Hi, next job for you: a radio-controlled stunt car that looks like a shark. It runs on four mecanum wheels, so it can drive sideways and diagonally and spin on the spot. Each wheel sits on a leg that the child bends by hand, to stand the car tall or spread it low. It's for ages 8 and up, and we plan on 100,000 a year. It sells in the middle of the range, so cost counts on every piece, but it mustn't feel like the cheapest toy on the shelf.

What I need: at least 6 km/h on a hard floor, 15 minutes on a charge, and under 1 kg. Standing tall it has to fit a box of 300 long, 260 wide and 230 high (mm), with the belly at least 80 mm off the floor. The wheels must be able to stand upright both tall and spread. The legs have to hold their pose at full power, even spread flat, and when the car hits a skirting board at full speed they should give way, not break. Think living rooms and dry pavement: dust and carpet fluff, no water.

Please reuse two things. One is our 7.4 V, 600 mAh two-cell pack, which is 55 x 29.5 x 15 mm, has a two-pole latching plug rated at 3 A, and is charged outside the car. The other is our 2.4 GHz handset. The toy rules apply (EN 71 and EN IEC 62115). The battery may only be reached with a tool, and nothing small may come loose when it's opened. How it's made and who supplies it is up to you.

# The design

**What the wheels ask of the legs**

I start with mass, because every joint load follows from it. My estimate is 379 g for the wheels, 170 g for the drives, 117 g for the legs, 181 g for the body and 50 g for battery and electrics: 897 g. The specification carries 780 g as the aim, but I size with 0.9 kg until a car has been weighed. A wheel then carries 0.9 × 9.81 / 4 = 2.2 N.

Each leg gets three parallel pivots: hip and knee set the height and the spread, and the ankle turns the wheel upright again. All three click in steps of 15°, so the angles always add up. A fourth joint, a swivel across the car, swings the whole leg fore and aft.

The links are 43 mm from pivot to pivot and the wheel's radius is 47 mm. In the normal stance the front legs are swung 30° forward. That dips the nose by 4°, and the body's lowest point, the head of the battery door's screw, is 92 mm off the floor. Links of 33 mm would leave 47 + 66 − 34 = 79 mm even with every leg straight down, which is too little.

**A motor inside each wheel**

Motors in the hull would be lighter to swing, but each drive would have to pass four joints. I put a motor in each wheel instead, so only two thin leads go through the leg.

A 130-size brushed motor turns about 15,000 × (1 − 0.3/1.2) = 11,250 rpm at 0.3 A. At 28:1 that is 400 rpm, or 2π × 0.047 × 400 / 60 = 2.0 m/s. Two gear stages would be cheaper than three. With 9:48 and 10:52 teeth of module 0.5, though, the first wheel would reach 15.5 + 12.3 = 27.8 mm from the axle, and the case has about 18 mm inside. Three stages of 9:28, 10:28 and 10:32 fit. The motor lies 9.4 mm off centre, parallel to the axle, in a case 40.4 mm across.

The controller limits each motor to 0.75 A. The motor gives 7.4 V / 1571 rad/s = 4.7 mN·m per ampere, so that is 3.5 mN·m, or 98 mN·m after the gears. I count on 60 after losses. That pushes with 0.06 / 0.047 = 1.3 N a wheel, over half the car's weight in all.

The case sits inside the wheel, so the wheel's middle lies between the axle's two bearings, which are 11 mm apart. The contact wanders almost 10 mm to either side as the rollers pass, so the floor's 2.2 N can put 2.2 × 18.4 / 10.8 = 3.7 N on the inner bearing. A side push of 1.3 N adds 1.3 × 47 / 10.8 = 5.7 N. The output gear is pressed on a knurl against a shoulder, and an E-clip behind it keeps the wheel on the car. Nylon and acetal gears alternate, because unlike plastics wear each other less.

**Closing the ring of rollers**

A roller has a tread 36 mm long at 45°, barrelled on an arc of 74.7 mm radius. Eleven rollers have a pitch of 32.7°, so one hands over to the next 16.4° from its middle. There the floor touches it where the barrel slopes by asin(sin 16.4° × sin 45°) = 11.5°, which is 74.7 × sin 11.5° = 15 mm from its middle. That is still on the tread, so the ring closes.

Each roller is a polypropylene core in a soft sleeve on a 2 mm steel pin. With the whole car on one roller the pin sees 8.8 × 39.3 / 4 = 86 N·mm, or 110 MPa, which leaves hard-drawn steel room for landings. The pins click into open seats on two ABS plates. A key and four unevenly spaced screws let the plates close one way only. Mecanum wheels come in two hands, so there are four plate moulds.

**Joints that hold, then let go**

Spread flat, the wheel's middle is 131.5 mm from the hip, and the contact wanders out to 141 mm. The hip then carries 2.2 × 141 + 1.3 × 47 = 371 N·mm at full power. Standing tall at full power it carries 0.29 N·m, and cruising about 0.18. These assume even wheel loads. Setting off flat, with the mass about 50 mm up, adds 5.1 × 50 / 114 / 2 = 1.1 N to each trailing wheel, whose hip then carries up to 0.53 N·m.

A plain friction joint of 11 mm would need around 400 N of clamping, which plastic won't keep up. I use face teeth: a plug with 24 teeth is keyed in one ear of the fork and lies in matching teeth on the tongue, pulled home by a 45 N spring. The slopes alone hold 45 × 5.65 × tan 47° = 0.27 N·m, and with ordinary friction I estimate 0.5. The plug's stem is also the pivot pin, and all twelve pivots use the same pattern of plug, spring and cap.

The swivel works the same way on a larger circle. A square toothed dog slides in the hull and presses on the leg's stub. Its slopes hold 45 × 8.8 × tan 40° = 0.33 N·m against at most 0.28 from driving. With friction I estimate 0.8, so a knock of about 0.8 / 0.077 = 10 N at the height of a front axle clicks the leg back. A lug stops each leg straight down and straight up. With all legs down, the wheels of one side stand 114 − 94 = 20 mm apart.

The stub and upper link are glass-filled nylon, because a crash has its longest lever there. The lower link and the drum's lug are ABS.

**Body, battery and leads**

At 100,000 a year nearly everything is injection moulded, with most walls 1.5 to 2 mm thick and draft on most upright faces. The hull and deck part on the swivel axes, so each leg drops into half-bearings from above and a small cap holds it. The links part lengthwise, so the leads are laid in before they are closed. Two 0.9 mm leads pass a slot of about 2.2 mm in each tongue, and a sleeve keeps them off the pivot's stem. The shark shell is a separate moulding, with cemented fins and eyes. The axle is cold-headed steel; motors, pack, screws, pins and connectors are bought.

The pack lies in a bay in the belly with about 57 × 30 mm free for it, on a foam pad. Its door hooks in with a tongue and is held by one captive M2.5 screw in a brass insert. A board of 60 × 35 mm carries radio, controller and motor drivers. Its aerial is a 31 mm wire, a quarter wave at 2.4 GHz.

Assembly starts with the hull's switch and board. Then each complete leg goes in, is capped and plugged in. Shell and deck follow as one unit, screwed from below, then the wheels and last the battery. A wheel comes off with one screw under a soft cap.

**Check against the brief**

- Speed: 7.1 km/h calculated at the pack's nominal 7.4 V against 6; met there. Near the end of a charge, below about 6.5 V, it drops under 6; holding 6 there takes faster gearing.
- Running time: 0.6 Ah / 1.2 A gives 30 minutes cruising, but 0.6 / 3 gives 12 at the current limit. Fifteen minutes of mixed play may average 2.4 A, which is to be tested.
- Mass: about 0.9 kg estimated against 1 kg; met, but over the 780 g aim.
- Box: 267 long, 229 wide and 207 high, or 210 with all legs straight, against 300 × 260 × 230; met. Spread flat, the car is about 400 wide.
- Belly: 92 mm at its lowest point against 80; met.
- Upright wheels, tall and spread: the ankle takes back the hip's 0° or 90°, both whole clicks; met.
- Sideways, diagonal and spinning: four drives and a 150 mm turning arm; met.
- Bending by hand: 0.5 / 0.086 = 6 N at the ankle for a hip, 9 N for a swivel; to be tried by 8-year-olds.
- Holding the pose: missed by my estimate when setting off spread flat; the rest is to be tested. The swivel's slopes hold 0.33 N·m when new, but the hull gives and creeps. I estimate 38 N left on the spring, which is 0.28 N·m and no reserve without friction. A hip spread flat needs 0.37 N·m and relies on friction for part of it. Setting off, it needs up to 0.53, over my estimated 0.5, so clutches and dogs need stronger springs or steeper teeth.
- Crash: missed head-on when the front legs stand straight down, and in reverse in the normal stance, because those legs' lugs are then already on the stops and the legs can't give. Spread flat from there, a leg lies along its swivel, and no joint gives fore and aft. Swung 30° forward, the front legs give 30° first, but at 0.8 N·m the two take at most 2 × 0.8 × 0.52 = 0.8 J of the car's 0.9 × 2.0² / 2 = 1.8 J. The stops need a buffer for the rest, which isn't drawn yet; that is to be tested. The swivel's hold depends on friction, from about 0.5 N·m at a coefficient of 0.1 to 2.0 at 0.35. The drum's ABS lug is the piece I would watch. Before release the swivels must change so that no leg, front or rear, tall or spread, can rest within 30° of straight down; the lower stops can't move instead, as the wheels there are only 20 mm apart. The car is then 114 + 2 × 86 × sin 30° + 94 = 294 mm long, which fits the box, and a spread leg can give through its tilted hip, which is to be tested too. What has to be worked out is the toothing. All 24 clicks are alike, and without the lowest ones something must still push a knocked leg back out to 30°. Above its 0.8 mm teeth the dog has only 0.25 mm of lift left. Over 30° at 8.8 mm radius, which is 4.6 mm, that makes a ramp of atan(0.25 / 4.6) = 3°, and even a friction coefficient of 0.1 needs 6°. The model doesn't have this change yet: its swivels still let a leg rest straight down.
- Dust and fluff: to be tested. The gears are enclosed, but there is a gap of about 2 mm round the drum at the wheel's mouth and no seal. If fluff gets in, the lid needs a felt ring.
- Pack and handset: the pack fits. Four motors at their limit draw 3 A, the plug's full rating, with nothing to spare for the board's 0.03 A, so the limit must drop to about 0.7 A. The radio link is to be tested, once the buyer has named the handset's protocol.
- Battery access: a tool is needed and the screw stays in the door; met. The rest of the toy standards is to be tested.
- Cost: not costed. The twelve identical clutches and the four plate moulds are where I would look first.

One limit remains. With all legs swung up the car can roll on its back, but the rollers then lie the wrong way for spinning. The turning arm falls from 57 + 92.5 = 150 mm to 92.5 − 57 = 36 mm. Whether it must spin that way up is still to be asked.

design.py (build123d, millimetres) builds the pieces and their assembly, and ends with product, the parts list, where each made piece names the folder of its shop programs. Its other words: bodies: what moves as one, the first standing still; joins: how the copies of a body hold; joints: a tree, each at 0 in the pose drawn; couples: gears, screws, belts and cables; followers: pushed along until they touch; rolls: how it runs on the floor; springs: their two ends; cables: drawn only; order: each copy with the way it comes from, and how far; show: about six seconds of the product at work; along: threaded on before the wire is fixed; yearly: how many are made in a year; spec: the ratings, loads, sizes and flows of such a product; drives: what moves each axis. Part 1 of 3:

FILE: design.py
"""Radio-controlled shark stunt car: four hand-posed legs, each ending in a motor drum inside a mecanum wheel."""

import math
from bisect import bisect
from functools import cache
from itertools import accumulate

from build123d import *


# Mouldings and their screws
WALL = 1.8
DRAFT = 1
LONG_DRAFT = 0.6  # on deep bosses, bores and barrels
SCREW_D, SCREW_HEAD_D, SCREW_HEAD_H = 2.3, 4.4, 1.9  # pan-head tapping screw for plastics
SCREW_L, SHORT_SCREW_L = 8, 6
PILOT_D, CLEAR_D, WELL_D, BOSS_D = 1.8, 2.6, 5, 4.8
PRESS, PEG_PLAY = 0.08, 0.16  # interference on a steel shaft; play of a cemented or locating peg

# Stance
WHEEL_R = 47
LINK = 43  # pivot to pivot
HIP_X = 47  # centre plane to the plane of a leg
STUB_Y = 57  # middle of the hull to a stub
FRONT_SWING = 30  # the front legs stand two clicks forward

# Mecanum wheel: z along the axle and outward, zero in the middle
ROLLERS = 11
ROLLER_PITCH = 360 / ROLLERS
ROLLER_ANGLE = 45
ROLLER_D, TREAD_END_D, TREAD_L = 16, 11.6, 36
TREAD_WALL, TREAD_GRIP = 1.3, 0.1  # the tread is stretched over the core's ribs
ROLLER_R = WHEEL_R - ROLLER_D / 2
ROLLER_CAP_D, ROLLER_CAP_T, CAP_STEP_D, CAP_STEP_T = 11, 1.4, 9, 0.6
SPINE_D, DISC_T, DISC_PITCH, DISCS, RUNNER_T = 4, 0.9, 5.8, 5, 0.8  # the core's ribs
ROLLER_PIN_D, ROLLER_PIN_L, ROLLER_BORE = 2, 45, 2.2
ROLLER_PLAY = 0.25  # at each end
SEAT_W = 4.6
SEAT_BORE, SEAT_THROAT, SEAT_MOUTH, PIN_END_PLAY = 2.08, 1.84, 3.4, 0.3  # a pin clicks into its seats and has room at each end
WHEEL_HALF = 21.5
PLATE_R, PLATE_T = 44.3, 2
NOTCH_R, NOTCH_AT, NOTCH_HALF = 29.2, 32, 10.7  # a fold starts at this radius, so many degrees past its roller, and is twice this wide at the rim
VALLEY_R, VALLEY_Z, VALLEY_T = 41.4, 14, 2.6
BARREL_OUT, BARREL_IN, POST_RIB_Z, EAR_Z = 28.8, 27, 1, 14.2  # the plates meet in the middle
PILOT_FIN_W, PILOT_FIN_L, PILOT_PLAY = 1.6, 7, 0.1  # a fin on each post centres the inner plate
WHEEL_KEY_AT, WHEEL_KEY_W, WHEEL_KEY_L, WHEEL_KEY_TAPER = 164, 6, 6, 8  # a key in the barrel's seam clocks it
RING_OUT, RING_IN, RING_T, RING_SEAT = 28, 24, 1.5, 20.3
DIMPLES, DIMPLE_R, DIMPLE_D = 16, 26, 1.3
RING_PEGS, RING_PEG_R, RING_PEG_D, RING_PEG_L = 3, 25.6, 1.8, 2.4
SPOKES, SPOKE_SWEEP, SPOKE_T = 6, 58, 2.2
DISH_R, DISH_Z, SPOKE_Z = 23.8, 14.6, 19.8
HUB_D, HUB_FOOT, HUB_TOP = 11, 10.1, 16.4
HUB_CAP_FLATS, HUB_CAP_TOP = 8.8, 18.6
HUB_CAP_BORE, HUB_CAP_GRIP = 6.6, 0.3  # the soft cap is pushed in and can be prised out
WHEEL_SCREW_R, EAR_T, GUARD_R, RING_PEG_AT = 23.9, 1.8, 20.95, 42
WHEEL_SCREW_AT = [17 + lobe * ROLLER_PITCH for lobe in (0, 3, 6, 9)]  # uneven, so that the plates go together one way only
SCREW_NOTCH_R, SCREW_NOTCH_D, SCREW_NOTCH_Z = 27.2, 3.8, 17  # in the inner plate's mouth, beside each screw
WINDOW_R, WINDOW_AT, WINDOW_LEAN, WINDOW_D, WINDOW_L = 17.2, -28, 14, 6, 8.5

# Drive drum: z along the axle and outward
WHEEL_AT = 45.5
DRUM_D, DRUM_FACE, DRUM_SEAM = 50.8, 12, 22.5
CASE_D, CASE_WALL, CASE_TOP, LID_T = 40.4, 1.4, 53.4, 1.6
DRUM_SCREW_R, LID_SCREW_R, LID_SCREW_AT = 22.6, 16.6, (56, 172, 286)
DRUM_SCREW_AT, LID_PEG_AT = 30, (115, 230)
CASE_LIP, DRUM_KEY_W = 2, 1.2  # the case's lip centres it in the cover, and a key clocks it
MOTOR_D, MOTOR_FLATS, MOTOR_L, MOTOR_BOSS_D, MOTOR_BOSS_H, MOTOR_TAIL = 20.4, 15.4, 25.1, 6.15, 1.6, 2.1  # 130-size can
MOTOR_SHAFT_D, MOTOR_SHAFT_L, MOTOR_TAB_X = 2, 8, 7.6
MOTOR_PAD_D, MOTOR_PAD_T, SHAFT_RELIEF_D, SHAFT_RELIEF_H = 12, 3.5, 3.2, 0.7  # the foam ring is squeezed 29% by the motor's end bell
MOTOR_RPM = 11200  # under load: 400 rpm at the wheel, 7 km/h
MOTOR_OFF, FLOOR, FLOOR_T = 9.4, 41.4, 1.6
MODULE, PRESSURE_ANGLE, BACKLASH, CENTRE_PLAY = 0.5, 20, 0.12, 0.03
STAGES = ((9, 28), (10, 28), (10, 32))  # pinion and wheel
SHIFT = 0.35  # of the pinions; the wheels take as much off
GEAR_Z = ((43.5, 45.6), (46.2, 48.6), (50, 53))  # the wheel of each stage; with all end float taken up they pass each other by 0.3 or more
FIRST_PIN_R = 10.6
GEAR_PIN_D, GEAR_PIN_L, GEAR_PIN_Z, GEAR_BOSS_D = 1.5, 12, 42.3, 3.6
GEAR_PLAY, PINION_PRESS = 0.12, 0.06  # on the diameter
AXLE_D, AXLE_HEX, AXLE_FOOT, AXLE_NECK, AXLE_END = 4, 7, 41.6, 55.4, 59
JOURNAL_D, KNURL_D, AXLE_FLOAT = 5, 4.4, 0.15  # the knurl rises to 4.65 and passes the lid's bore; the float is each way
AXLE_SHOULDER = CASE_TOP - AXLE_FLOAT  # the output gear is pressed up to it
CLIP_GROOVE_D, CLIP_GROOVE_W, CLIP_D, CLIP_T, CLIP_MOUTH = 3.2, 0.7, 7, 0.6, 2.8  # DIN 6799 E-clip
HUB_SCREW_D, HUB_SCREW_L, HUB_SEAT = 2, 4, 14.9
AXLE_TAP, AXLE_DRILL = 3.4, 4.2

# Hull, deck and shell: z up from the hull's seam, y to the tail, zero midway between the stubs
# y, half width, depth, half width of the belly, depth of the knuckle
HULL_HALF_ROWS = [(0, 35, 32, 20, 9), (30, 34, 32, 19.5, 9), (45, 32, 29, 16.5, 9), (62, 29, 23, 15, 9.5), (74, 25, 18.7, 14, 10), (80, 21, 16.3, 13, 10.5), (83.5, 16, 14.5, 11, 11), (85, 11.5, 13.5, 9, 11)]
HULL_ROWS = [*((-y, *rest) for y, *rest in HULL_HALF_ROWS[:0:-1]), *HULL_HALF_ROWS]
HULL_END = HULL_ROWS[-1][0]
DECK_H, DECK_SHOULDER, DECK_BEVEL, DECK_WALL = 25, 17, 5, 1.5
CHEEK_Y = 31  # between the wheel arches the deck's flank rises square, with a step at each end
HULL_RIBS, HULL_RIB_FROM, HULL_RIB_PITCH, HULL_RIB_W, HULL_RIB_H = 5, -20, 9, 2.6, 0.7
BUMPER = [(0, -0.6), (12.5, -0.6), (15.5, -3), (23, -3), (25, -6), (24, -11), (21, -14), (13, -13), (0, -13)]
GRILLE = [(0, -2), (6.2, -2), (12, -11.8), (0, -11.8)]
LAMP = [(14.5, -6.2), (21, -5.8), (23.2, -8.6), (21.5, -11.2), (16.5, -11)]
BUMPER_H, GRILLE_BARS, GRILLE_PITCH = 0.8, 9, 2.3
# y, half width, height, and how square the crown and the flanks are
SHELL_ROWS = [(-89.5, 7, 30.5, 2.4, 8), (-87, 14.5, 34, 2.6, 8), (-82.5, 21, 37, 2.8, 8), (-76, 26.5, 39, 3, 8), (-66, 31, 40.5, 3.2, 7.5), (-52, 34.8, 42, 3.5, 7), (-39, 37, 44.5, 4, 6.5), (-28, 38, 51.2, 4.4, 5.5),
              (-17, 38.6, 58.6, 4.5, 4.5), (-6, 38.9, 62.3, 3.8, 3.6), (8, 39, 64, 3.2, 3), (24, 38.6, 63.6, 2.9, 2.9), (37, 37.5, 60, 2.7, 3), (49, 35.4, 51, 2.6, 3.6), (61, 32.2, 40.5, 2.7, 5.5), (75, 26.5, 37, 2.8, 7),
              (84, 20, 35, 2.8, 8), (89, 13, 33, 2.6, 8), (91, 7, 31.5, 2.4, 8)]
SHELL_WALL, SHELL_FOOT, SHELL_LEAN = 1.7, -2, 1.5
# The rim's two wheel arches, y and z; a straight sill joins them
FRONT_ARCH = [(-110, 17), (-87, 19.5), (-78, 21.7), (-67, 23.2), (-53, 24.4), (-39, 24.5), (-30, 22.4), (-23.5, 17.5), (-18.5, 11), (-11.5, 5.5)]
REAR_ARCH = [(31, 2), (37.5, 5.8), (44, 15.5), (51, 23), (61, 26.5), (76, 27), (91, 26.7), (110, 26.7)]
WINDSCREEN = [(0, -21), (11, -17.3), (26, -16.4), (32.3, -28.5), (28, -34), (17, -38.5), (0, -40)]  # x, y
SIDE_WINDOW = [(-2, 54.8), (27, 53.6), (16.5, 37.2), (-5, 37.6)]  # y, z
WINDOW_DEPTH = 0.7
GILLS = [((-26.9, 41.5), (-26, 30.8)), ((-20.7, 44.5), (-20.2, 30.2)), ((-14.4, 46), (-13.4, 29.6))]  # y, z of each end
GILL_R, GILL_H, GILL_BOW = 1.8, 0.8, 1
POD_AT, POD_TURN, POD_L, POD_R = (27.6, -51.5, 36.4), 13, 38, 7.3
POD_CORE_AT, POD_CORE_L, POD_CORE_R = (-1.9, 0, 1.4), 21, 3.5  # the hollow under the pod
ORBIT_L, ORBIT_H, ORBIT_FLOOR = 24.5, 10.6, 3
EYE_AT, EYE_D, EYE_H, EYE_PEG_D, EYE_PEG_L = (30.9, -55.2, 36), 7.4, 3.3, 3.6, 2.6
NOSTRIL_AT, NOSTRIL_L, NOSTRIL_R, NOSTRIL_H, NOSTRIL_RISE = (-73.5, 34.3), 23, 7, 1.5, 14
NOSTRIL_HOLLOW_L, NOSTRIL_HOLLOW_R, NOSTRIL_HOLLOW_FLOOR = 34, 6, 0.25
POSTS = [(14.5, -57.5), (19, 39)]
POST_D, POST_H, POST_PEG_D, POST_PEG_L, POST_PAD = 4.4, 4.6, 2.6, 3, 0.4
# Fins: height or span, leading edge, trailing edge, thickness
DORSAL_ROWS = [(55, -15, 31, 4.6), (63, -10, 28.5, 4.2), (71, 4, 25.5, 3.3), (75.2, 11.5, 23.5, 2.4), (76.8, 16, 21.5, 1.6)]
TAIL_ROWS = [(6, 113, 119.5, 1.8), (12, 102, 121, 3), (22, 88, 123, 3.8), (33, 73, 126, 4), (38, 82, 127, 4), (44, 99, 128.5, 3.7), (52, 111, 130, 3.1), (56.5, 119, 130, 2.4), (58, 124, 128.5, 1.6)]
SIDE_FIN_ROWS = [(36, -11.5, 26, 19, 10.4), (46, -1.5, 28, 15.2, 8.5), (55, 11, 30, 9.3, 6.5), (62, 22, 31.5, 3, 5.2), (64, 25.5, 32, 1, 4.8)]  # x, leading and trailing edge, height, thickness
TAB_T, TAB_PLAY = 2.4, 0.05  # the fins' tabs
DORSAL_TAB, TAIL_TAB, SIDE_TAB, SIDE_TAB_Z = (-2, 22), (77, 85), (-6, 5), 20.4
HULL_SCREWS = [(10, -77), (24.5, 42), (10, 77)]  # wells under the nose, in the flank and under the tail
# Inside the hull
HULL_TOWER_Z, TOWER_D = 11, 7.6
SHELL_SCREWS = [(17, -28, 38), (17, 30, 48)]  # x, y and where the shell's boss meets the deck's tower
CRADLE_HALF, RIB_T, GUIDE_X, BEARING_X, LEAD_IN = 17, 1.5, 11.4, 17.4, 0.7
ARCH_R, ARCH_T, STUB_CAP_SCREW, STUB_CAP_EAR_D = 14.4, 1.2, (18.2, 18.3), 5.4  # the cap that holds each stub down
STUB_CAP_EAR_T, STUB_CAP_NECK_X = 3.2, 14.6  # its ears carry the lug's blow on the stop into the screws
STUB_CAP_WINDOW = 16  # the crown between its two walls is open, to save weight
STUB_CAP_TAB_Y, STUB_CAP_TAB_L = (9.5, 12.5), 2.5
CROSS_RIB_Y, CROSS_RIB_T, CROSS_RIB_TOP = 13, 1, -3  # from a stub toward the middle of the hull, clear of the switch
BAY_W, BAY_L, BAY_TOP, BAY_LEDGE = 32, 60, -12.5, -29
TROUGH_W, TROUGH_FRONT, TROUGH_TOP, LEAD_WINDOW_Y = 15, -22, -5, 22  # over the pack, for its connector and the slack of the leads
DOOR_W, DOOR_FRONT, DOOR_Z, DOOR_T, DOOR_SCREW_Y, DOOR_GRIP_Y = 36, -39.5, -30.3, 1.7, -35.5, 21
TONGUE_W, TONGUE_L, TONGUE_T, TONGUE_Z, TONGUE_LEAD, LEDGE_LEAD = 9.4, 4, 2, -29.7, 1.3, 0.8  # the tongue passes under the pack
DOOR_SCREW_D, DOOR_SCREW_L, DOOR_THREAD_L, DOOR_NECK_D, DOOR_CLEAR_D = 2.5, 10, 3.5, 1.8, 2.8  # captive M2.5 screw
RETAINER_D, RETAINER_BORE, RETAINER_T = 5, 1.9, 0.4
DOOR_POCKET_W, DOOR_POCKET_TOP = 5.6, -26  # the undone screw drops into it, and slides forward with the door
INSERT_D, INSERT_L, INSERT_Z = 3.5, 4, -25
PACK_W, PACK_H, PACK_L, PACK_Y, PACK_PLAY = 29.5, 15, 55, -1.5, 1  # two 14500 cells and their protection board in a sleeve
PACK_STOP_X, PACK_RIB_Y, DOOR_RIB_X, DOOR_RIB_H = 9.5, 15, 14, 2.4
BOARD_W, BOARD_L, BOARD_T, BOARD_CORNER, BOARD_Y, BOARD_Z, BOARD_HOLE_D = 35, 60, 1.2, 1.5, 0, 0, 2.7
BOARD_POST = (13.8, 26.3)  # from the board's middle
BOARD_SCREWS = [(-BOARD_POST[0], -BOARD_POST[1]), BOARD_POST]
MOTOR_PLUGS = {(1, -1): (13, -10), (-1, -1): (-13, -10), (1, 1): (13, 8), (-1, 1): (-13, 8)}  # on the board, for each corner
SWITCH_SOCKET, AERIAL_AT = (-9.6, 19.5), (11.4, -21.6)
PIGTAIL_Y, PIGTAIL_PITCH, RELIEF_D, RELIEF_Y = 16.6, 4.2, 2.2, 26.8  # the supply's leads come up through two holes, which take their pull, to their pads
SWITCH_Y, SWITCH_Z, SWITCH_HOLES, SWITCH_TRAVEL = 38.5, -23.6, 19, 4

# Legs: a pivot's axis is z, with the plug's head at +z; a link runs along x
TUBE_D, TUBE_WALL, SHOULDER = 16, 1.7, 8
BARREL_D, BARREL_HALF = 15, 11
TONGUE_HALF, FORK_HALF, WIRE_SLOT_HALF, WIRE_SLOT_W = 3, 3.15, 1.1, 11.6
COIL_D, COIL_PITCH = 2.2, 8  # the rib that imitates a spring
# the rib's half turns on the front and the back of each link: place along the link, first and last angle
UPPER_COILS = [(17, 0, 180), (25, 0, 180), (33, 0, 80)], [(13, 100, 180), (21, 0, 180), (29, 0, 180)]
LOWER_COILS = [(17, 0, 180), (25, 0, 180)], [(13, 100, 180), (21, 0, 180), (29, 0, 80)]
CLUTCH_TEETH = 24
CLICK = 360 / CLUTCH_TEETH
PLUG_D, PLUG_TOP, PLUG_HEX, PLUG_HEX_DEPTH, KEY_W, KEY_FOOT = 11.3, 10.9, 7, 6, 2, 8
PLUG_HEX_CHAMFER = 0.5
PLUG_TEETH_Z, PLUG_TEETH_DEPTH, STEM_D, STEM_END = 2.55, 0.8, 5.2, -6.4
SLEEVE_D = 7.6  # joins a tongue's cheeks across the wires' slot and carries the spring's force
RUN = 0.2  # play of moulded pivots, on the diameter
SPRING_OD, SPRING_WIRE, SPRING_COILS, SPRING_FREE, SPRING_L = 10.6, 1.1, 1.5, 10, 6.1  # 45 N as fitted
SPRING_SEAT, CAP_T, CAP_FLOOR, CAP_CUP_D, LIFT = -4.2, 0.9, 1.1, 8.1, 1.05
LINK_SCREW_Z, LINK_PEG_X, LINK_PEG_D, LINK_PEG_L = 2, 13, 1.8, 2
# Stub and its index dog, by distance from the car's centre plane
DOG_X, DOG_TEETH_X, FLANGE_X = 11.7, 14.6, 17.2
DOG_SPRING_OD, DOG_SPRING_WIRE, DOG_SPRING_FREE, DOG_SPRING_L = 13.2, 1.3, 11.1, 7.2  # 45 N as fitted
SPRING_WALL_X, SPRING_TIE_Y, RAMP_FOOT, RAMP_TOP, RAMP_X = DOG_X - DOG_SPRING_L, 2.7, 5.5, 14, 0.5  # two ramps squeeze the spring as the leg goes in
DOG_SIDE, DOG_BORE, DOG_SPIGOT_D, FLANGE_D = 19, 7.8, 10.2, 19
DOG_TEETH_D, DOG_TEETH_DEPTH, DOG_FLANK = 17.6, 0.8, 40  # it holds 0.8 N m
LUG_R, LUG_W, STOP_R = 13.7, 6, 11.8  # a leg swings from straight down, away from its neighbour, to straight up
PLUG_WAY = (6.4, 5)  # the lead's plug passes this window in the stub, and the dog's bore

# Bought parts
PLUG_SIZE, PLUG_NOSE, HEADER_SIZE = (5.8, 4.5, 6.9), (4.7, 3.3, 4.6), (5.9, 4.5, 6)  # JST PH, two poles
SOCKET_SIZE, SOCKET_FLOOR_T, POWER_PLUG_H = (7.4, 5.75, 7), 2, 3  # JST XH, two poles
INLINE_SOCKET, INLINE_NOSE, INLINE_GRIP, INLINE_LATCH = (8, 5.4, 18), (5.8, 3.6, 7.5), (7, 5.4, 7), (3, 1.6, 6)  # JST SM, two poles
INLINE_AT = (2.8, -12)
SWITCH_BODY, SWITCH_PLATE, SWITCH_LEVER, SWITCH_PIN_PITCH, SWITCH_PIN_TOP = (12.7, 6.9, 8), 0.6, (4, 3, 9), 4.7, 11
PAD_SIZE = (24, 40, 4)  # squeezed 30% by the pack
LEAD_D, POWER_LEAD_D = 0.9, 1.3  # 28 and 24 AWG
AERIAL_L, AERIAL_RISE, AERIAL_BEND = 31, 18, 4  # a quarter wave


def sin(angle):
    return math.sin(math.radians(angle))


def cos(angle):
    return math.cos(math.radians(angle))


def tan(angle):
    return math.tan(math.radians(angle))


def polar(r, angle, *z):
    return (r * cos(angle), r * sin(angle), *z)


def mirrored(half):
    """A whole outline from its half at +x."""
    return [*half, *((-x, y) for x, y in reversed(half) if x)]


def flat(points):
    return Face(Wire.make_polygon(points))


def facing_up(points):
    face = flat(points)
    return face if face.normal_at().Z > 0 else flat(points[::-1])


def turned(*profile):
    """A solid of revolution about z, from (radius, z) corners."""
    return Solid.revolve(flat([(r, 0, z) for r, z in profile]), 360, Axis.Z)


def peg(d, root, tip, draft=DRAFT):
    """A round boss or core pin along z, d across at its root and drafted toward its tip."""
    return turned((0, root), (d / 2, root), (d / 2 - abs(tip - root) * tan(draft), tip), (0, tip))


def pilot(mouth, tip):
    """The hole for a tapping screw, with its lead-in."""
    way = math.copysign(1, tip - mouth)
    return turned((0, mouth - way * 0.1), (PILOT_D / 2 + 0.35, mouth - way * 0.1), (PILOT_D / 2 + 0.02, mouth + way * 0.4), (PILOT_D / 2 + 0.02 - abs(tip - mouth) * tan(LONG_DRAFT), tip), (0, tip))


def faceted(polygons):
    """A solid bounded by flat polygons."""
    return Solid(Shell([flat(p) for p in polygons])).fix()


def prism(outline, root, tip, draft=DRAFT):
    """A polygon drawn from z = root to z = tip, its sides drafted toward the tip."""
    corners = [Vector(*p) for p in outline]
    turn = math.copysign(1, sum(a.cross(b).Z for a, b in zip(corners, corners[1:] + corners[:1])))
    inward = [Vector(0, 0, turn).cross(b - a).normalized() for a, b in zip(corners, corners[1:] + corners[:1])]
    lean = abs(tip - root) * tan(draft)
    low = [p + Vector(0, 0, root) for p in corners]
    high = [p + (inward[k - 1] + inward[k]) * (lean / (1 + inward[k - 1].dot(inward[k]))) + Vector(0, 0, tip) for k, p in enumerate(corners)]
    return faceted([low, high, *([low[k - 1], low[k], high[k], high[k - 1]] for k in range(len(low)))])


def block(x0, x1, y0, y1, root, tip, draft=DRAFT):
    return prism([(x0, y0), (x1, y0), (x1, y1), (x0, y1)], root, tip, draft)


def hexagon(flats):
    return [polar(flats / 2 / cos(30), 60 * k) for k in range(6)]


def face_teeth(r, pitch_z, depth, back_z, phase=0, land=0):
    """A disc from z = back_z with radial clutch teeth about z = pitch_z, as deep as depth at radius r; a crest lies at the angle phase. Crests and roots are flat over the angle land."""
    way, reach = math.copysign(1, pitch_z - back_z), 1.05
    rim = [polar(r * reach, phase + k * CLICK / 2 + turn, pitch_z + way * (-1) ** k * depth / 2 * reach) for k in range(2 * CLUTCH_TEETH) for turn in sorted({-land / 2, land / 2})]
    back = [(x, y, back_z) for x, y, _ in rim]
    return faceted([back, *([(0, 0, pitch_z), rim[k - 1], rim[k]] for k in range(len(rim))), *([rim[k - 1], rim[k], back[k], back[k - 1]] for k in range(len(rim)))])


def at_angles(r, angles):
    return Locations(*(Location(polar(r, at), at) for at in angles))


def bore(d, low, high, lead=0.2):
    """A plain hole along z with a lead-in at its upper end."""
    return turned((0, low), (d / 2, low), (d / 2, high - lead), (d / 2 + lead, high), (0, high))


def along(rows, y):
    """The values of a table of rows (y, ...) at y, on a curve that never overshoots them."""
    y = min(max(y, rows[0][0]), rows[-1][0])
    k = min(bisect([r[0] for r in rows], y), len(rows) - 1) - 1
    rates = [[(v - u) / (b[0] - a[0]) for u, v in zip(a, b)] for a, b in zip(rows[max(k - 1, 0):], rows[max(k - 1, 0) + 1:k + 3])]
    rates = rates[:1] * (k == 0) + rates + rates[-1:]
    start, end = ([2 * p * q / (p + q) if p * q > 0 else 0 for p, q in zip(a, b)] for a, b in zip(rates[:2], rates[1:3]))
    h = rows[k + 1][0] - rows[k][0]
    t = (y - rows[k][0]) / h
    return [(1 + 2 * t) * (1 - t) ** 2 * a + t * (1 - t) ** 2 * h * p + t * t * (3 - 2 * t) * b + t * t * (t - 1) * h * q for a, b, p, q in zip(rows[k], rows[k + 1], start, end)]


def stations(rows, inset, count):
    """Rows at even steps along the skin; their first two sizes, width and height, lie inset inside the given ones."""
    first, last = rows[0][0], rows[-1][0]
    fine = [along(rows, first + (last - first) * k / 400) for k in range(401)]
    run = [0, *accumulate(math.hypot(b[0] - a[0], max(abs(b[1] - a[1]), abs(b[2] - a[2]))) for a, b in zip(fine, fine[1:]))]
    out = []
    for k in range(count):
        s = run[-1] * k / (count - 1)
        i = min(bisect(run, s), 400) - 1
        y = first + inset + (last - first - 2 * inset) * (i + (s - run[i]) / (run[i + 1] - run[i])) / 400
        near = [(along(rows, y + inset * sin(a)), inset * cos(a)) for a in range(-90, 91, 5)]
        out.append([y, *((min if inset > 0 else max)(row[j] - off for row, off in near) for j in (1, 2)), *along(rows, y)[3:]])
    return out


# ---------------------------------------------------------------- wheel


def tread_r(s):
    """The barrel's radius at s from its middle: an arc that follows the wheel's circle."""
    rise = (ROLLER_D - TREAD_END_D) / 2
    arc = (TREAD_L**2 / 4 + rise**2) / (2 * rise)
    return ROLLER_D / 2 - arc + math.sqrt(arc**2 - s**2)


def make_roller_tread():
    end = TREAD_L / 2
    with BuildPart() as tread:
        with BuildSketch(Plane.XZ):
            with BuildLine():
                outer = ThreePointArc(*((tread_r(s), s) for s in (-end, 0, end)))
                inner = ThreePointArc(*((tread_r(s) - TREAD_WALL, s) for s in (-end, 0, end)))
                Line(outer @ 0, inner @ 0)
                Line(outer @ 1, inner @ 1)
            make_face()
        revolve(axis=Axis.Z)
    return tread.part


def make_roller_core():
    """A spine with a stepped cap at each end, discs that carry the tread, and four runners on which the tread slides over the discs."""
    end, lean = TREAD_L / 2, 0.06
    face, step, t = end + ROLLER_CAP_T, end + ROLLER_CAP_T - CAP_STEP_T, RUNNER_T / 2
    half = [(0, face), (CAP_STEP_D / 2 - 0.5, face - lean), (CAP_STEP_D / 2, step), (ROLLER_CAP_D / 2 - 0.3, step - lean), (ROLLER_CAP_D / 2, step - 0.35), (ROLLER_CAP_D / 2, end)]
    half += [(tread_r(end) - TREAD_WALL, end), (tread_r(end - 0.6) - TREAD_WALL, end - 0.6), (SPINE_D / 2, end - 0.6 - lean)]
    cross = mirrored([(t, -ROLLER_D), (t, -t - lean), (ROLLER_D, lean - t), (ROLLER_D, t - lean), (t, t + lean), (t, ROLLER_D)])
    reach = end - 0.3
    with BuildPart() as runners:
        with BuildSketch(Plane(origin=(0, 0, 0), x_dir=(1, 1, 0), z_dir=(1, -1, 0))):
            with BuildLine():
                crown = ThreePointArc(*((tread_r(s) - TREAD_WALL - 0.05, s) for s in (-reach, 0, reach)))
                Polyline(crown @ 1, (0, reach), (0, -reach), crown @ 0)
            make_face()
        revolve(axis=Axis.Z)
        add(prism(cross, -end, end, 0), mode=Mode.INTERSECT)
    with BuildPart() as core:
        add(turned(*half, *((r, -z) for r, z in reversed(half))))
        add(runners.part)
        for k in range(DISCS):
            z = (k - (DISCS - 1) / 2) * DISC_PITCH
            low, high = z - DISC_T / 2, z + DISC_T / 2
            add(turned((SPINE_D / 2 - 0.3, low - lean / 2), (tread_r(low) - TREAD_WALL + TREAD_GRIP, low + lean), (tread_r(high) - TREAD_WALL + TREAD_GRIP, high - lean), (SPINE_D / 2 - 0.3, high + lean / 2)))
        add(peg(ROLLER_BORE, -face, face, 0), mode=Mode.SUBTRACT)
    return core.part


ROLLER_PLANE = Plane((ROLLER_R, 0, 0), x_dir=(1, 0, 0), z_dir=(0, cos(ROLLER_ANGLE), sin(ROLLER_ANGLE)))  # of a right-handed wheel


def folds(drop, valley_drop, reach=1.0, pull_in=0.0):
    """The rim's folded face, lowered by drop: its polygons and its outer edge."""
    inner, outer, faces = [], [], []
    for k in range(ROLLERS):
        at = NOTCH_AT + k * ROLLER_PITCH
        apex = Vector(polar(NOTCH_R, at, WHEEL_HALF - drop))
        rim = [polar(PLATE_R - pull_in, at - NOTCH_HALF, WHEEL_HALF - drop), polar(VALLEY_R - pull_in, at, VALLEY_Z - valley_drop), polar(PLATE_R - pull_in, at + NOTCH_HALF, WHEEL_HALF - drop)]
        inner.append(apex)
        outer += [apex + (Vector(p) - apex) * reach for p in rim]
    for k, apex in enumerate(inner):
        faces += [[apex, outer[3 * k], outer[3 * k + 1]], [apex, outer[3 * k + 1], outer[3 * k + 2]]]
    faces.append([p for k, apex in enumerate(inner) for p in (outer[3 * k], apex, outer[3 * k + 2])])
    return faces, outer


def under_folds(drop, floor, reach=1.5):
    """All that lies under the rim's outer face."""
    faces, rim = folds(drop, drop, reach)
    low = [Vector(p.X, p.Y, floor) for p in rim]
    return faceted([*faces, low, *([rim[k - 1], rim[k], low[k], low[k - 1]] for k in range(len(rim)))])


@cache
def lobed_rim():
    """The folded star that both plates share, with a seat for each roller pin: a flared mouth, a throat and a round bore."""
    top, high = folds(0, 0)
    bottom, low = folds(PLATE_T, VALLEY_T)
    start, half, pin = TREAD_L / 2 + ROLLER_CAP_T + ROLLER_PLAY, SEAT_W / 2, SEAT_BORE / 2
    with BuildPart() as seat:
        with BuildSketch(ROLLER_PLANE.offset(start)):
            with BuildLine():
                bow = ThreePointArc((-half, 0), (0, half), (half, 0))
                Polyline(bow @ 1, (half + 0.25, -12), (-half - 0.25, -12), bow @ 0)
            make_face()
        extrude(amount=7)
        add(under_folds(0, 0), mode=Mode.INTERSECT)
    end, throat, mouth = ROLLER_PIN_L / 2 + PIN_END_PLAY, SEAT_THROAT / 2, SEAT_MOUTH / 2
    lip = math.sqrt(pin**2 - throat**2)
    with BuildPart() as pocket:
        with BuildSketch(ROLLER_PLANE.offset(end)):
            with BuildLine():
                bow = ThreePointArc((-throat, lip), (0, -pin), (throat, lip))
                Polyline(bow @ 1, (mouth, half + 0.2), (mouth + 0.05, 4), (-mouth - 0.05, 4), (-mouth, half + 0.2), bow @ 0)
            make_face()
        extrude(amount=start - end - 1)
        split(bisect_by=Plane((0, (end + pin - 0.2) * cos(ROLLER_ANGLE), 0), z_dir=(0, -1, 0)))
    with BuildPart() as rim:
        add(faceted([*top, *bottom, *([high[k - 1], high[k], low[k], low[k - 1]] for k in range(len(high)))]))
        with PolarLocations(0, ROLLERS):
            add(seat.part)
            add(pocket.part, mode=Mode.SUBTRACT)
    return rim.part


def pinwheel(high, low):
    """The swept spokes as one folded sheet between two offsets from its face."""
    hub, rim = [], []
    for k in range(SPOKES):
        at = k * 360 / SPOKES
        hub += [polar(HUB_D / 2 - 0.9, at - 7, HUB_TOP - 0.4), polar(HUB_D / 2 - 0.9, at + 7, HUB_TOP - 0.4), polar(HUB_D / 2 - 0.9, at + 24, HUB_TOP - 1.6), polar(HUB_D / 2 - 0.9, at + 38, HUB_TOP - 1.6)]
        rim += [polar(DISH_R + 2.2, at - SPOKE_SWEEP + turn, z) for turn, z in ((-1.5, SPOKE_Z), (1.5, SPOKE_Z), (14, DISH_Z), (34, DISH_Z))]
    faces, count = [], len(hub)
    (hub_a, rim_a), (hub_b, rim_b) = ([[(x, y, z + off) for x, y, z in ring] for ring in (hub, rim)] for off in (high, low))
    for k in range(count):
        for a, b in ((hub_a, rim_a), (hub_b, rim_b)):
            faces += [[a[k - 1], b[k - 1], b[k]], [a[k - 1], b[k], a[k]]]
        faces += [[hub_a[k - 1], hub_a[k], hub_b[k], hub_b[k - 1]], [rim_a[k - 1], rim_a[k], rim_b[k], rim_b[k - 1]]]
    return faceted(faces)


def spoke_windows():
    """A teardrop between each two spokes."""
    with BuildSketch(Plane.XY.offset(HUB_FOOT)) as windows:
        with PolarLocations(0, SPOKES):
            with Locations(Location(polar(WINDOW_R, WINDOW_AT), WINDOW_AT - WINDOW_LEAN)):
                Circle(WINDOW_D / 2)
                Polygon((-0.8, -0.47 * WINDOW_D), (-0.8, 0.47 * WINDOW_D), (-WINDOW_L, 0.5), (-WINDOW_L, -0.5), align=None)
    return windows.sketch


def wheel_key(play=0.0):
    """The tapered tongue on the barrel's seam, as a block along x; or with play its notch."""
    root, tip = WHEEL_KEY_W / 2 + play, WHEEL_KEY_W / 2 + play - WHEEL_KEY_L * tan(WHEEL_KEY_TAPER)
    outline = mirrored([(root, 0), (tip, -WHEEL_KEY_L - 3 * play)])
    return Solid.extrude(flat([(BARREL_IN - 1, y, z) for y, z in outline]), (BARREL_OUT - BARREL_IN + 2, 0, 0))


@cache
def make_outer_plate_right():
    under, lean, foot = WHEEL_HALF - PLATE_T, WHEEL_HALF * tan(LONG_DRAFT), DISH_Z - SPOKE_T - 0.2
    with BuildPart() as dish:
        add(pinwheel(0, -SPOKE_T))
        extrude(spoke_windows(), amount=WHEEL_HALF, mode=Mode.SUBTRACT)
        add(peg(2 * DISH_R + 0.2, SPOKE_Z + 1, HUB_FOOT), mode=Mode.INTERSECT)
    with BuildPart() as plate:
        add(lobed_rim())
        add(peg(2 * RING_OUT + 0.4, WHEEL_HALF + 1, under - 1), mode=Mode.SUBTRACT)
        add(turned((BARREL_OUT + 0.4, under + 0.5), (RING_OUT + 0.3, RING_SEAT), (0, RING_SEAT), (0, foot), (DISH_R + 0.6, foot), (DISH_R + 1, under - 1.2),
                   (BARREL_IN, under - 1.2), (BARREL_IN + lean, 0), (BARREL_OUT - lean, 0), (BARREL_OUT, under - 0.6)))  # ring seat and half the barrel
        add((Rot(0, 0, WHEEL_KEY_AT) * wheel_key()) & turned((BARREL_IN + lean, 0), (BARREL_OUT - lean, 0), (BARREL_OUT - 2 * lean, -WHEEL_HALF), (BARREL_IN + 2 * lean, -WHEEL_HALF)))
        with at_angles(WHEEL_SCREW_R, WHEEL_SCREW_AT):  # posts for the inner plate's screws
            add(peg(BOSS_D + 0.4, under - 0.5, -EAR_Z, LONG_DRAFT))
            add(block(0.4, BARREL_IN + 0.8 - WHEEL_SCREW_R, -1.4, 1.4, under - 0.5, POST_RIB_Z, LONG_DRAFT))
            crest = BARREL_IN + lean - PILOT_PLAY - WHEEL_SCREW_R
            fin = [(1.6, POST_RIB_Z + 0.5), (crest, POST_RIB_Z + 0.5), (crest - PILOT_FIN_L * tan(DRAFT), -PILOT_FIN_L), (1.6, -PILOT_FIN_L - 3)]
            add(Solid.extrude(flat([(x, -2, z) for x, z in fin]), (0, 4, 0)) & block(0, 5, -PILOT_FIN_W / 2, PILOT_FIN_W / 2, POST_RIB_Z + 1, -EAR_Z, LONG_DRAFT))
            add(pilot(-EAR_Z, EAR_Z / 4), mode=Mode.SUBTRACT)
        add(turned((0, RING_SEAT + 1), (DISH_R - 0.1, RING_SEAT + 1), (DISH_R - 0.8, DISH_Z + 2), (DISH_R - 2.6, DISH_Z - 0.4), (0, DISH_Z - 0.4)), mode=Mode.SUBTRACT)  # bowl
        with BuildPart(mode=Mode.SUBTRACT):  # the hollow behind the spokes
            add(pinwheel(-SPOKE_T / 2, -SPOKE_T - 7))
            add(peg(2 * DISH_R - 1, HUB_FOOT - 1, RING_SEAT), mode=Mode.INTERSECT)
            with at_angles(WHEEL_SCREW_R, WHEEL_SCREW_AT):
                add(peg(BOSS_D + 0.4, under - 0.5, -EAR_Z, LONG_DRAFT), mode=Mode.SUBTRACT)
        add(peg(2 * DISH_R - 5.4, foot - 1, DISH_Z), mode=Mode.SUBTRACT)
        add(dish.part)
        add(peg(HUB_D + 0.3, HUB_TOP, HUB_FOOT))
        add(prism(hexagon(AXLE_HEX + 0.2), HUB_FOOT, AXLE_END - WHEEL_AT, 0.5), mode=Mode.SUBTRACT)  # socket for the axle's head
        add(peg(HUB_CAP_BORE, HUB_TOP + 1, HUB_SEAT, 0), mode=Mode.SUBTRACT)
        add(peg(HUB_SCREW_D + 0.3, HUB_TOP, HUB_FOOT, 0), mode=Mode.SUBTRACT)
        with PolarLocations(RING_PEG_R, RING_PEGS, RING_PEG_AT):
            add(peg(RING_PEG_D, RING_SEAT + 1, under - 2, 0), mode=Mode.SUBTRACT)
    return plate.part


@cache
def make_inner_plate_right():
    """Drawn with its open face up; it goes on the wheel turned over."""
    lean = WHEEL_HALF * tan(LONG_DRAFT)
    with BuildPart() as plate:
        add(lobed_rim())
        add(peg(2 * BARREL_IN + 1.2, WHEEL_HALF + 1, EAR_Z, 0), mode=Mode.SUBTRACT)
        add(turned((BARREL_IN + 0.6, WHEEL_HALF), (BARREL_IN + 0.1, WHEEL_HALF - 0.5), (BARREL_IN, EAR_Z), (BARREL_IN + lean, 0), (BARREL_OUT - lean, 0), (BARREL_OUT, WHEEL_HALF - 1)))  # half the barrel
        add(turned((GUARD_R, EAR_Z), (BARREL_IN + 0.7, EAR_Z), (BARREL_IN + 0.7, EAR_Z + EAR_T), (GUARD_R + 0.1, EAR_Z + EAR_T)))  # in a knock this ring rests on the gear case and spares the axle
        screws = [-at for at in WHEEL_SCREW_AT]
        with at_angles(WHEEL_SCREW_R, screws):
            add(peg(CLEAR_D, EAR_Z + EAR_T, EAR_Z, 0), mode=Mode.SUBTRACT)
        with BuildPart():
            with at_angles(SCREW_NOTCH_R, screws):
                add(peg(SCREW_NOTCH_D + 2.4, WHEEL_HALF - 1, SCREW_NOTCH_Z - 1.2))
            add(peg(2 * BARREL_IN + 1.8, WHEEL_HALF, 0, 0), mode=Mode.SUBTRACT)
        with at_angles(SCREW_NOTCH_R, screws):
            add(peg(SCREW_NOTCH_D, WHEEL_HALF + 0.5, SCREW_NOTCH_Z), mode=Mode.SUBTRACT)
        add(Rot(180, 0, 0) * Rot(0, 0, WHEEL_KEY_AT) * wheel_key(PILOT_PLAY / 2), mode=Mode.SUBTRACT)
    return plate.part


def other_hand(piece):
    with BuildPart() as twin:
        add(piece.mirror(Plane.XZ))
    return twin.part


def make_outer_plate_left():
    return other_hand(make_outer_plate_right())


def make_inner_plate_left():
    return other_hand(make_inner_plate_right())


def make_red_ring():
    with BuildPart() as ring:
        add(turned((RING_IN, 0), (RING_OUT, 0), (RING_OUT - 0.1, RING_T), (RING_IN + 0.1, RING_T)))
        with PolarLocations(DIMPLE_R, DIMPLES):
            add(peg(DIMPLE_D, RING_T, RING_T - 0.5, 20), mode=Mode.SUBTRACT)
        with PolarLocations(RING_PEG_R, RING_PEGS, RING_PEG_AT):
            r = (RING_PEG_D - PEG_PLAY) / 2
            add(turned((0, 0), (r, 0), (r, 0.3 - RING_PEG_L), (r - 0.3, -RING_PEG_L), (0, -RING_PEG_L)))
    return ring.part


def make_hub_cap():
    top, r = HUB_CAP_TOP - HUB_TOP, (HUB_CAP_BORE + HUB_CAP_GRIP) / 2
    skirt = HUB_SEAT - HUB_TOP + 0.1
    with BuildPart() as cap:
        add(prism(hexagon(HUB_CAP_FLATS), 0, top, 30))
        add(turned((0, 0), (r, 0), (r, skirt + 0.2), (r - 0.2, skirt), (0, skirt)))
        add(peg(WELL_D - 0.4, skirt, top - 1.2), mode=Mode.SUBTRACT)  # room for the screw's head
    return cap.part


# ---------------------------------------------------------------- legs

ALONG_X = Location((0, 0, 0), (0, 90, 0))  # lays what is drawn along z along x


def half_round(d, x0, x1):
    """Half a cylinder along x, above z = 0, with drafted ends."""
    r = d / 2
    return Solid.revolve(flat([(x0, 0, 0), (x0, r, 0), (x1, r, 0), (x1, 0, 0)]), 180, Axis.X) & block(x0 + 0.01, x1 - 0.01, -d, d, 0, r + 1)


def coil_rib(x, first, last):
    """Part of a turn of the rib; it lies in a plane along the pull."""
    section = Plane((0, TUBE_D / 2 * cos(first), TUBE_D / 2 * sin(first)), z_dir=(0, -sin(first), cos(first)))
    turn = Solid.revolve(Face(Wire.make_circle(COIL_D / 2, section)), last - first, Axis.X)
    return Location((x, 0, 0), math.degrees(math.atan(COIL_PITCH / 2 / TUBE_D))) * turn


def tongue_outline():
    """A tongue's side, with its pivot at the origin and its root toward +x."""
    r, root = BARREL_D / 2 + 0.1, TUBE_D / 2 - 0.1
    end = Edge.make_three_point_arc((0, r), (-r, 0), (0, -r))
    corners = [(0, -r), (SHOULDER + 0.4, -root), (SHOULDER + 0.4, root), (0, r)]
    return Face(Wire([end, *(Edge.make_line(a, b) for a, b in zip(corners, corners[1:]))]))


@cache
def clutch_recess():
    """The room that the plug's teeth take in a tongue's face."""
    return face_teeth(PLUG_D / 2, PLUG_TEETH_Z, PLUG_TEETH_DEPTH, TONGUE_HALF + 1) & peg(PLUG_D + 2 * RUN, 0, TONGUE_HALF + 2, 0)


def ear():
    """One ear of a fork, above its slot."""
    r = BARREL_D / 2
    return turned((0, FORK_HALF - 0.2), (r + 0.14, FORK_HALF - 0.2), (r, BARREL_HALF - 0.3), (r - 0.3, BARREL_HALF), (0, BARREL_HALF))


def plug_seat():
    """The bore and the two notches in which the plug slides."""
    r = (PLUG_D + RUN) / 2
    bore = turned((0, FORK_HALF - 0.5), (r - 0.02, FORK_HALF - 0.5), (r + 0.06, BARREL_HALF - 0.3), (r + 0.36, BARREL_HALF), (0, BARREL_HALF))
    return [bore, block(-(KEY_W + RUN) / 2, (KEY_W + RUN) / 2, -BARREL_D, BARREL_D, BARREL_HALF, KEY_FOOT - 0.6, 0.6)]


def spring_well():
    r, stem = (PLUG_D + RUN) / 2, (STEM_D + RUN) / 2
    return [turned((0, FORK_HALF - 0.5), (stem, FORK_HALF - 0.5), (stem, -SPRING_SEAT), (r - 0.02, -SPRING_SEAT), (r + 0.06, BARREL_HALF - 0.3), (r + 0.36, BARREL_HALF), (0, BARREL_HALF))]


def link_fittings(back):
    """The screw boss and the peg that join a link's halves: what is added, and what is cut."""
    screw, dowel, top = Pos(LINK / 2, 0), Pos(LINK_PEG_X, 0), TUBE_D / 2 - TUBE_WALL + 0.2
    if back:
        return ([screw * peg(TOWER_D - 0.4, top - 0.1, 0), dowel * peg(4, top, 0), dowel * peg(LINK_PEG_D, 0, -LINK_PEG_L, 2)],
                [screw * peg(WELL_D + 0.2, TUBE_D, LINK_SCREW_Z), screw * peg(CLEAR_D, 3, 0, 0)])
    return [screw * peg(BOSS_D, top, 0), dowel * peg(4, top, 0)], [screw * pilot(0, SCREW_L - 1.2), dowel * peg(LINK_PEG_D + PEG_PLAY, 0, LINK_PEG_L + 1, 0.5)]


def link_room():
    return half_round(TUBE_D - 2 * TUBE_WALL, SHOULDER + TUBE_WALL, LINK - SHOULDER - TUBE_WALL)


LINK_ENDS = (Location(), Location((LINK, 0, 0), 180))


def upper_link_half(back):
    bosses, holes = link_fittings(back)
    with BuildPart() as half:
        add(half_round(TUBE_D, SHOULDER, LINK - SHOULDER))
        add([coil_rib(*turn) for turn in UPPER_COILS[back]])
        with Locations(*LINK_ENDS):
            add(Solid.extrude(tongue_outline(), (0, 0, TONGUE_HALF)))
            add([block(-TUBE_D, 2.2, -TUBE_D, TUBE_D, 0, WIRE_SLOT_HALF), block(0, SHOULDER + 3, -WIRE_SLOT_W / 2, WIRE_SLOT_W / 2, 0, WIRE_SLOT_HALF)], mode=Mode.SUBTRACT)  # way for the wires
            add(peg(SLEEVE_D, WIRE_SLOT_HALF + 0.1, 0))
            add([clutch_recess(), peg(STEM_D + RUN, 0, TONGUE_HALF, 0)], mode=Mode.SUBTRACT)
        add(link_room(), mode=Mode.SUBTRACT)
        add(bosses)
        add(holes, mode=Mode.SUBTRACT)
    return half.part


def lower_link_half(back):
    bosses, holes = link_fittings(back)
    with BuildPart() as half:
        add(half_round(TUBE_D, 0, LINK))
        add([coil_rib(*turn) for turn in LOWER_COILS[back]])
        with Locations(*LINK_ENDS):
            add(ear())
            add([block(-TUBE_D, SHOULDER + 0.06, -TUBE_D, TUBE_D, 0, FORK_HALF), block(0, SHOULDER + 3, -WIRE_SLOT_W / 2, WIRE_SLOT_W / 2, 0, WIRE_SLOT_HALF)], mode=Mode.SUBTRACT)  # the fork's slot and the way for the wires
            add(spring_well() if back else plug_seat(), mode=Mode.SUBTRACT)
        add(link_room(), mode=Mode.SUBTRACT)
        add(bosses)
        add(holes, mode=Mode.SUBTRACT)
    return half.part


def make_upper_link_front():
    return upper_link_half(False)


def make_upper_link_back():
    return upper_link_half(True)


def make_lower_link_front():
    return lower_link_half(False)


def make_lower_link_back():
    return lower_link_half(True)


DOG_LAND = CLICK / 2 - math.degrees(DOG_TEETH_DEPTH / tan(DOG_FLANK) / (DOG_TEETH_D / 2))  # flat crests make the flanks steep without more lift

def make_stub():
    """The hip's fork on a tube that swivels in the hull; the origin is the hip."""
    r, teeth, flange = TUBE_D / 2, DOG_TEETH_X - HIP_X, FLANGE_X - HIP_X
    over = Rot(180, 0, 0)
    with BuildPart() as stub:
        with Locations(ALONG_X):
            add(turned((0, 0), (r, 0), (r, flange), (FLANGE_D / 2 - 0.3, flange - 0.06), (FLANGE_D / 2, flange - 0.4), (FLANGE_D / 2, teeth - 1), (0, teeth - 1)))
            add(face_teeth(FLANGE_D / 2, teeth, DOG_TEETH_DEPTH * FLANGE_D / DOG_TEETH_D, teeth - 2, land=DOG_LAND), mode=Mode.SUBTRACT)
        add(block(teeth + 0.6, flange - 0.2, -LUG_W / 2, LUG_W / 2, r, LUG_R, 0.6))  # stop lug
        add([ear(), over * ear()])
        with Locations(ALONG_X):
            add(block(-FORK_HALF - 0.1, FORK_HALF + 0.1, -TUBE_D, TUBE_D, SHOULDER, -SHOULDER, 0.55), mode=Mode.SUBTRACT)  # the fork's slot
            add(block(-WIRE_SLOT_HALF, WIRE_SLOT_HALF, -WIRE_SLOT_W / 2, WIRE_SLOT_W / 2, 1 - SHOULDER, -SHOULDER - 3), mode=Mode.SUBTRACT)  # way for the wires
            add(block(-PLUG_WAY[1] / 2, PLUG_WAY[1] / 2, -PLUG_WAY[0] / 2, PLUG_WAY[0] / 2, -SHOULDER + 0.1, -SHOULDER - 3), mode=Mode.SUBTRACT)  # and for their plug
            add(peg(TUBE_D - 2 * TUBE_WALL, teeth - 2, -SHOULDER - TUBE_WALL, LONG_DRAFT), mode=Mode.SUBTRACT)
        add([*plug_seat(), over * spring_well()[0]], mode=Mode.SUBTRACT)
    return stub.part


def make_clutch_plug():
    """The pivot pin: keyed in one ear of the fork, with teeth that lie in the tongue's."""
    r = PLUG_D / 2
    with BuildPart() as plug:
        add(turned((0, 1), (r - 0.07, 1), (r, KEY_FOOT), (r - 0.03, PLUG_TOP - 0.3), (r - 0.3, PLUG_TOP), (0, PLUG_TOP)))
        add(face_teeth(r, PLUG_TEETH_Z, PLUG_TEETH_DEPTH, 0, CLICK / 2), mode=Mode.SUBTRACT)
        add(block(-KEY_W / 2, KEY_W / 2, 0.2 - BARREL_D / 2, BARREL_D / 2 - 0.2, KEY_FOOT, PLUG_TOP - 0.3, 0.6))
        add(turned((0, TONGUE_HALF), (STEM_D / 2, TONGUE_HALF), (STEM_D / 2 - 0.09, STEM_END + 0.3), (STEM_D / 2 - 0.35, STEM_END), (0, STEM_END)))
        add(prism(hexagon(PLUG_HEX), PLUG_TOP, PLUG_TOP - PLUG_HEX_DEPTH), mode=Mode.SUBTRACT)
        add(prism(hexagon(PLUG_HEX + 2 * PLUG_HEX_CHAMFER), PLUG_TOP, PLUG_TOP - 2 * PLUG_HEX_CHAMFER, 45), mode=Mode.SUBTRACT)
        add(pilot(STEM_END, STEM_END + SCREW_L), mode=Mode.SUBTRACT)
    return plug.part


def make_spring_cap():
    flange, tip, r = SPRING_SEAT - SPRING_L, SPRING_SEAT - LIFT, CAP_CUP_D / 2
    with BuildPart() as cap:
        add(turned((CLEAR_D / 2, STEM_END), (STEM_D / 2 - 0.03, STEM_END), (STEM_D / 2, tip), (r - 0.08, tip), (r, flange), (PLUG_D / 2 - 0.05, flange), (PLUG_D / 2 - 0.08, flange - CAP_T),
                   (r - 0.9, flange - CAP_T), (r - 1.2, STEM_END - CAP_FLOOR), (CLEAR_D / 2, STEM_END - CAP_FLOOR)))
    return cap.part


def make_clutch_spring():
    return washer(SPRING_OD, SPRING_OD - 2 * SPRING_WIRE, SPRING_L)


def make_dog_spring():
    return washer(DOG_SPRING_OD, DOG_SPRING_OD - 2 * DOG_SPRING_WIRE, DOG_SPRING_L)


def make_index_dog():
    """Slides in the hull without turning and holds the stub's teeth."""
    half, tip = DOG_SIDE / 2, SPRING_WALL_X + LIFT
    with BuildPart() as dog:
        add(peg(DOG_TEETH_D, DOG_X, DOG_TEETH_X + 1))
        add(face_teeth(DOG_TEETH_D / 2, DOG_TEETH_X, DOG_TEETH_DEPTH, DOG_TEETH_X + 2, CLICK / 2, DOG_LAND), mode=Mode.SUBTRACT)
        add(block(-half, half, -half, half, DOG_X, DOG_X + WALL))
        add(peg(DOG_SPIGOT_D, DOG_X, tip))  # centres the spring, keeps it off the wires and ends the lift
        add(turned((0, tip), (DOG_BORE / 2, tip), (DOG_BORE / 2 + 0.1, DOG_X + WALL), (TUBE_D / 2 - 2.2, DOG_X + WALL), (TUBE_D / 2 - 2.1, DOG_TEETH_X + 2), (0, DOG_TEETH_X + 2)), mode=Mode.SUBTRACT)
    return dog.part


# ---------------------------------------------------------------- drive drum

CENTRES = [MODULE * (pinion + wheel) / 2 + CENTRE_PLAY for pinion, wheel in STAGES]
RATIO = math.prod(wheel / pinion for pinion, wheel in STAGES)


def corner_angle(a, b, opposite):
    return math.degrees(math.acos((a * a + b * b - opposite * opposite) / (2 * a * b)))


FIRST_PIN_AT = corner_angle(MOTOR_OFF, FIRST_PIN_R, CENTRES[0]) - 90
SECOND_PIN_AT = FIRST_PIN_AT + corner_angle(FIRST_PIN_R, CENTRES[2], CENTRES[1])
SHAFTS = [(0, -MOTOR_OFF), polar(FIRST_PIN_R, FIRST_PIN_AT), polar(CENTRES[2], SECOND_PIN_AT), (0, 0)]  # motor, the two pins, axle


def gear_outline(teeth, shift, z):
    """Involute teeth at height z, one of them on +x."""
    pitch = MODULE * teeth / 2
    base, root, tip = pitch * cos(PRESSURE_ANGLE), pitch + MODULE * (shift - 1.25), pitch + MODULE * (shift + (0.9 if shift > 0 else 1))
    involute = lambda r: math.tan(a := math.acos(min(base / r, 1))) - a
    half = lambda r: math.degrees((MODULE * (math.pi / 2 + 2 * shift * tan(PRESSURE_ANGLE)) - BACKLASH / 2) / (2 * pitch) + involute(pitch) - involute(r))
    start, edges = max(base, root), []
    for k in range(teeth):
        at, step = 360 * k / teeth, 360 / teeth
        spot = lambda r, side, tooth=0: polar(r, at + tooth * step + side * half(r), z)
        edges += [Edge.make_three_point_arc(spot(start, side), spot((start + tip) / 2, side), spot(tip, side)) for side in (-1, 1)]
        edges += [Edge.make_line(spot(tip, -1), spot(tip, 1)), Edge.make_line(spot(root, 1), spot(root, -1, 1))]
        if root < base:
            edges += [Edge.make_line(spot(root, side), spot(base, side)) for side in (-1, 1)]
    return Face(Wire(edges))


def make_motor_pinion():
    low, high = GEAR_Z[0]
    with BuildPart() as pinion:
        extrude(gear_outline(STAGES[0][0], SHIFT, low - 0.3), amount=high - low + 1.6, dir=(0, 0, 1))
        add(peg(MOTOR_SHAFT_D - PINION_PRESS, low - 1, high + 2, 0), mode=Mode.SUBTRACT)
    return pinion.part


def compound_gear(stage):
    (low, high), top = GEAR_Z[stage], GEAR_Z[stage + 1][1] + 0.2
    with BuildPart() as gear:
        extrude(gear_outline(STAGES[stage][1], -SHIFT, low), amount=high - low, dir=(0, 0, 1))
        add(turned((3, low - 1), (5, low - 1), (4.9, low + 0.9), (3.1, low + 0.9)), mode=Mode.SUBTRACT)  # web
        extrude(gear_outline(STAGES[stage + 1][0], SHIFT, high), amount=top - high, dir=(0, 0, 1))
        add(peg(GEAR_PIN_D + GEAR_PLAY, low, top, 0), mode=Mode.SUBTRACT)
    return gear.part


def make_first_gear():
    return compound_gear(0)


def make_second_gear():
    return compound_gear(1)


def make_output_gear():
    low, high = GEAR_Z[2]
    with BuildPart() as gear:
        extrude(gear_outline(STAGES[2][1], -SHIFT, low), amount=high - low, dir=(0, 0, 1))
        add(turned((4, low - 1), (5.8, low - 1), (5.7, low + 1.2), (4.1, low + 1.2)), mode=Mode.SUBTRACT)  # web
        add(peg(JOURNAL_D + 2.6, high, AXLE_SHOULDER))  # thrust face
        add(bore(KNURL_D - PRESS, low, AXLE_SHOULDER, 0.1), mode=Mode.SUBTRACT)
    return gear.part


def make_axle():
    """It steps down from the lid's journal to the output gear's knurled seat, the clip's groove and the case's journal."""
    r, seat = AXLE_D / 2, GEAR_Z[2][0]
    with BuildPart() as axle:
        add(turned((0, AXLE_FOOT), (r - 0.3, AXLE_FOOT), (r, AXLE_FOOT + 0.3), (r, seat), (KNURL_D / 2, seat + 0.35), (KNURL_D / 2, AXLE_SHOULDER), (JOURNAL_D / 2, AXLE_SHOULDER), (JOURNAL_D / 2, AXLE_NECK), (0, AXLE_NECK)))
        add(turned((CLIP_GROOVE_D / 2, seat - CLIP_GROOVE_W), (r + 1, seat - CLIP_GROOVE_W), (r + 1, seat), (CLIP_GROOVE_D / 2, seat)), mode=Mode.SUBTRACT)
        add(prism(hexagon(AXLE_HEX), AXLE_NECK, AXLE_END, 0))
        add(turned((0, AXLE_END), (HUB_SCREW_D / 2, AXLE_END), (HUB_SCREW_D / 2, AXLE_END - AXLE_TAP), (0.8, AXLE_END - AXLE_TAP), (0.8, AXLE_END - AXLE_DRILL), (0, AXLE_END - AXLE_DRILL - 0.48)), mode=Mode.SUBTRACT)  # M2
    return axle.part


LUG_PLANE = Plane((0, 0, 0), x_dir=(0, 0, 1), z_dir=(0, 1, 0))  # the ankle's tongue: teeth toward +y
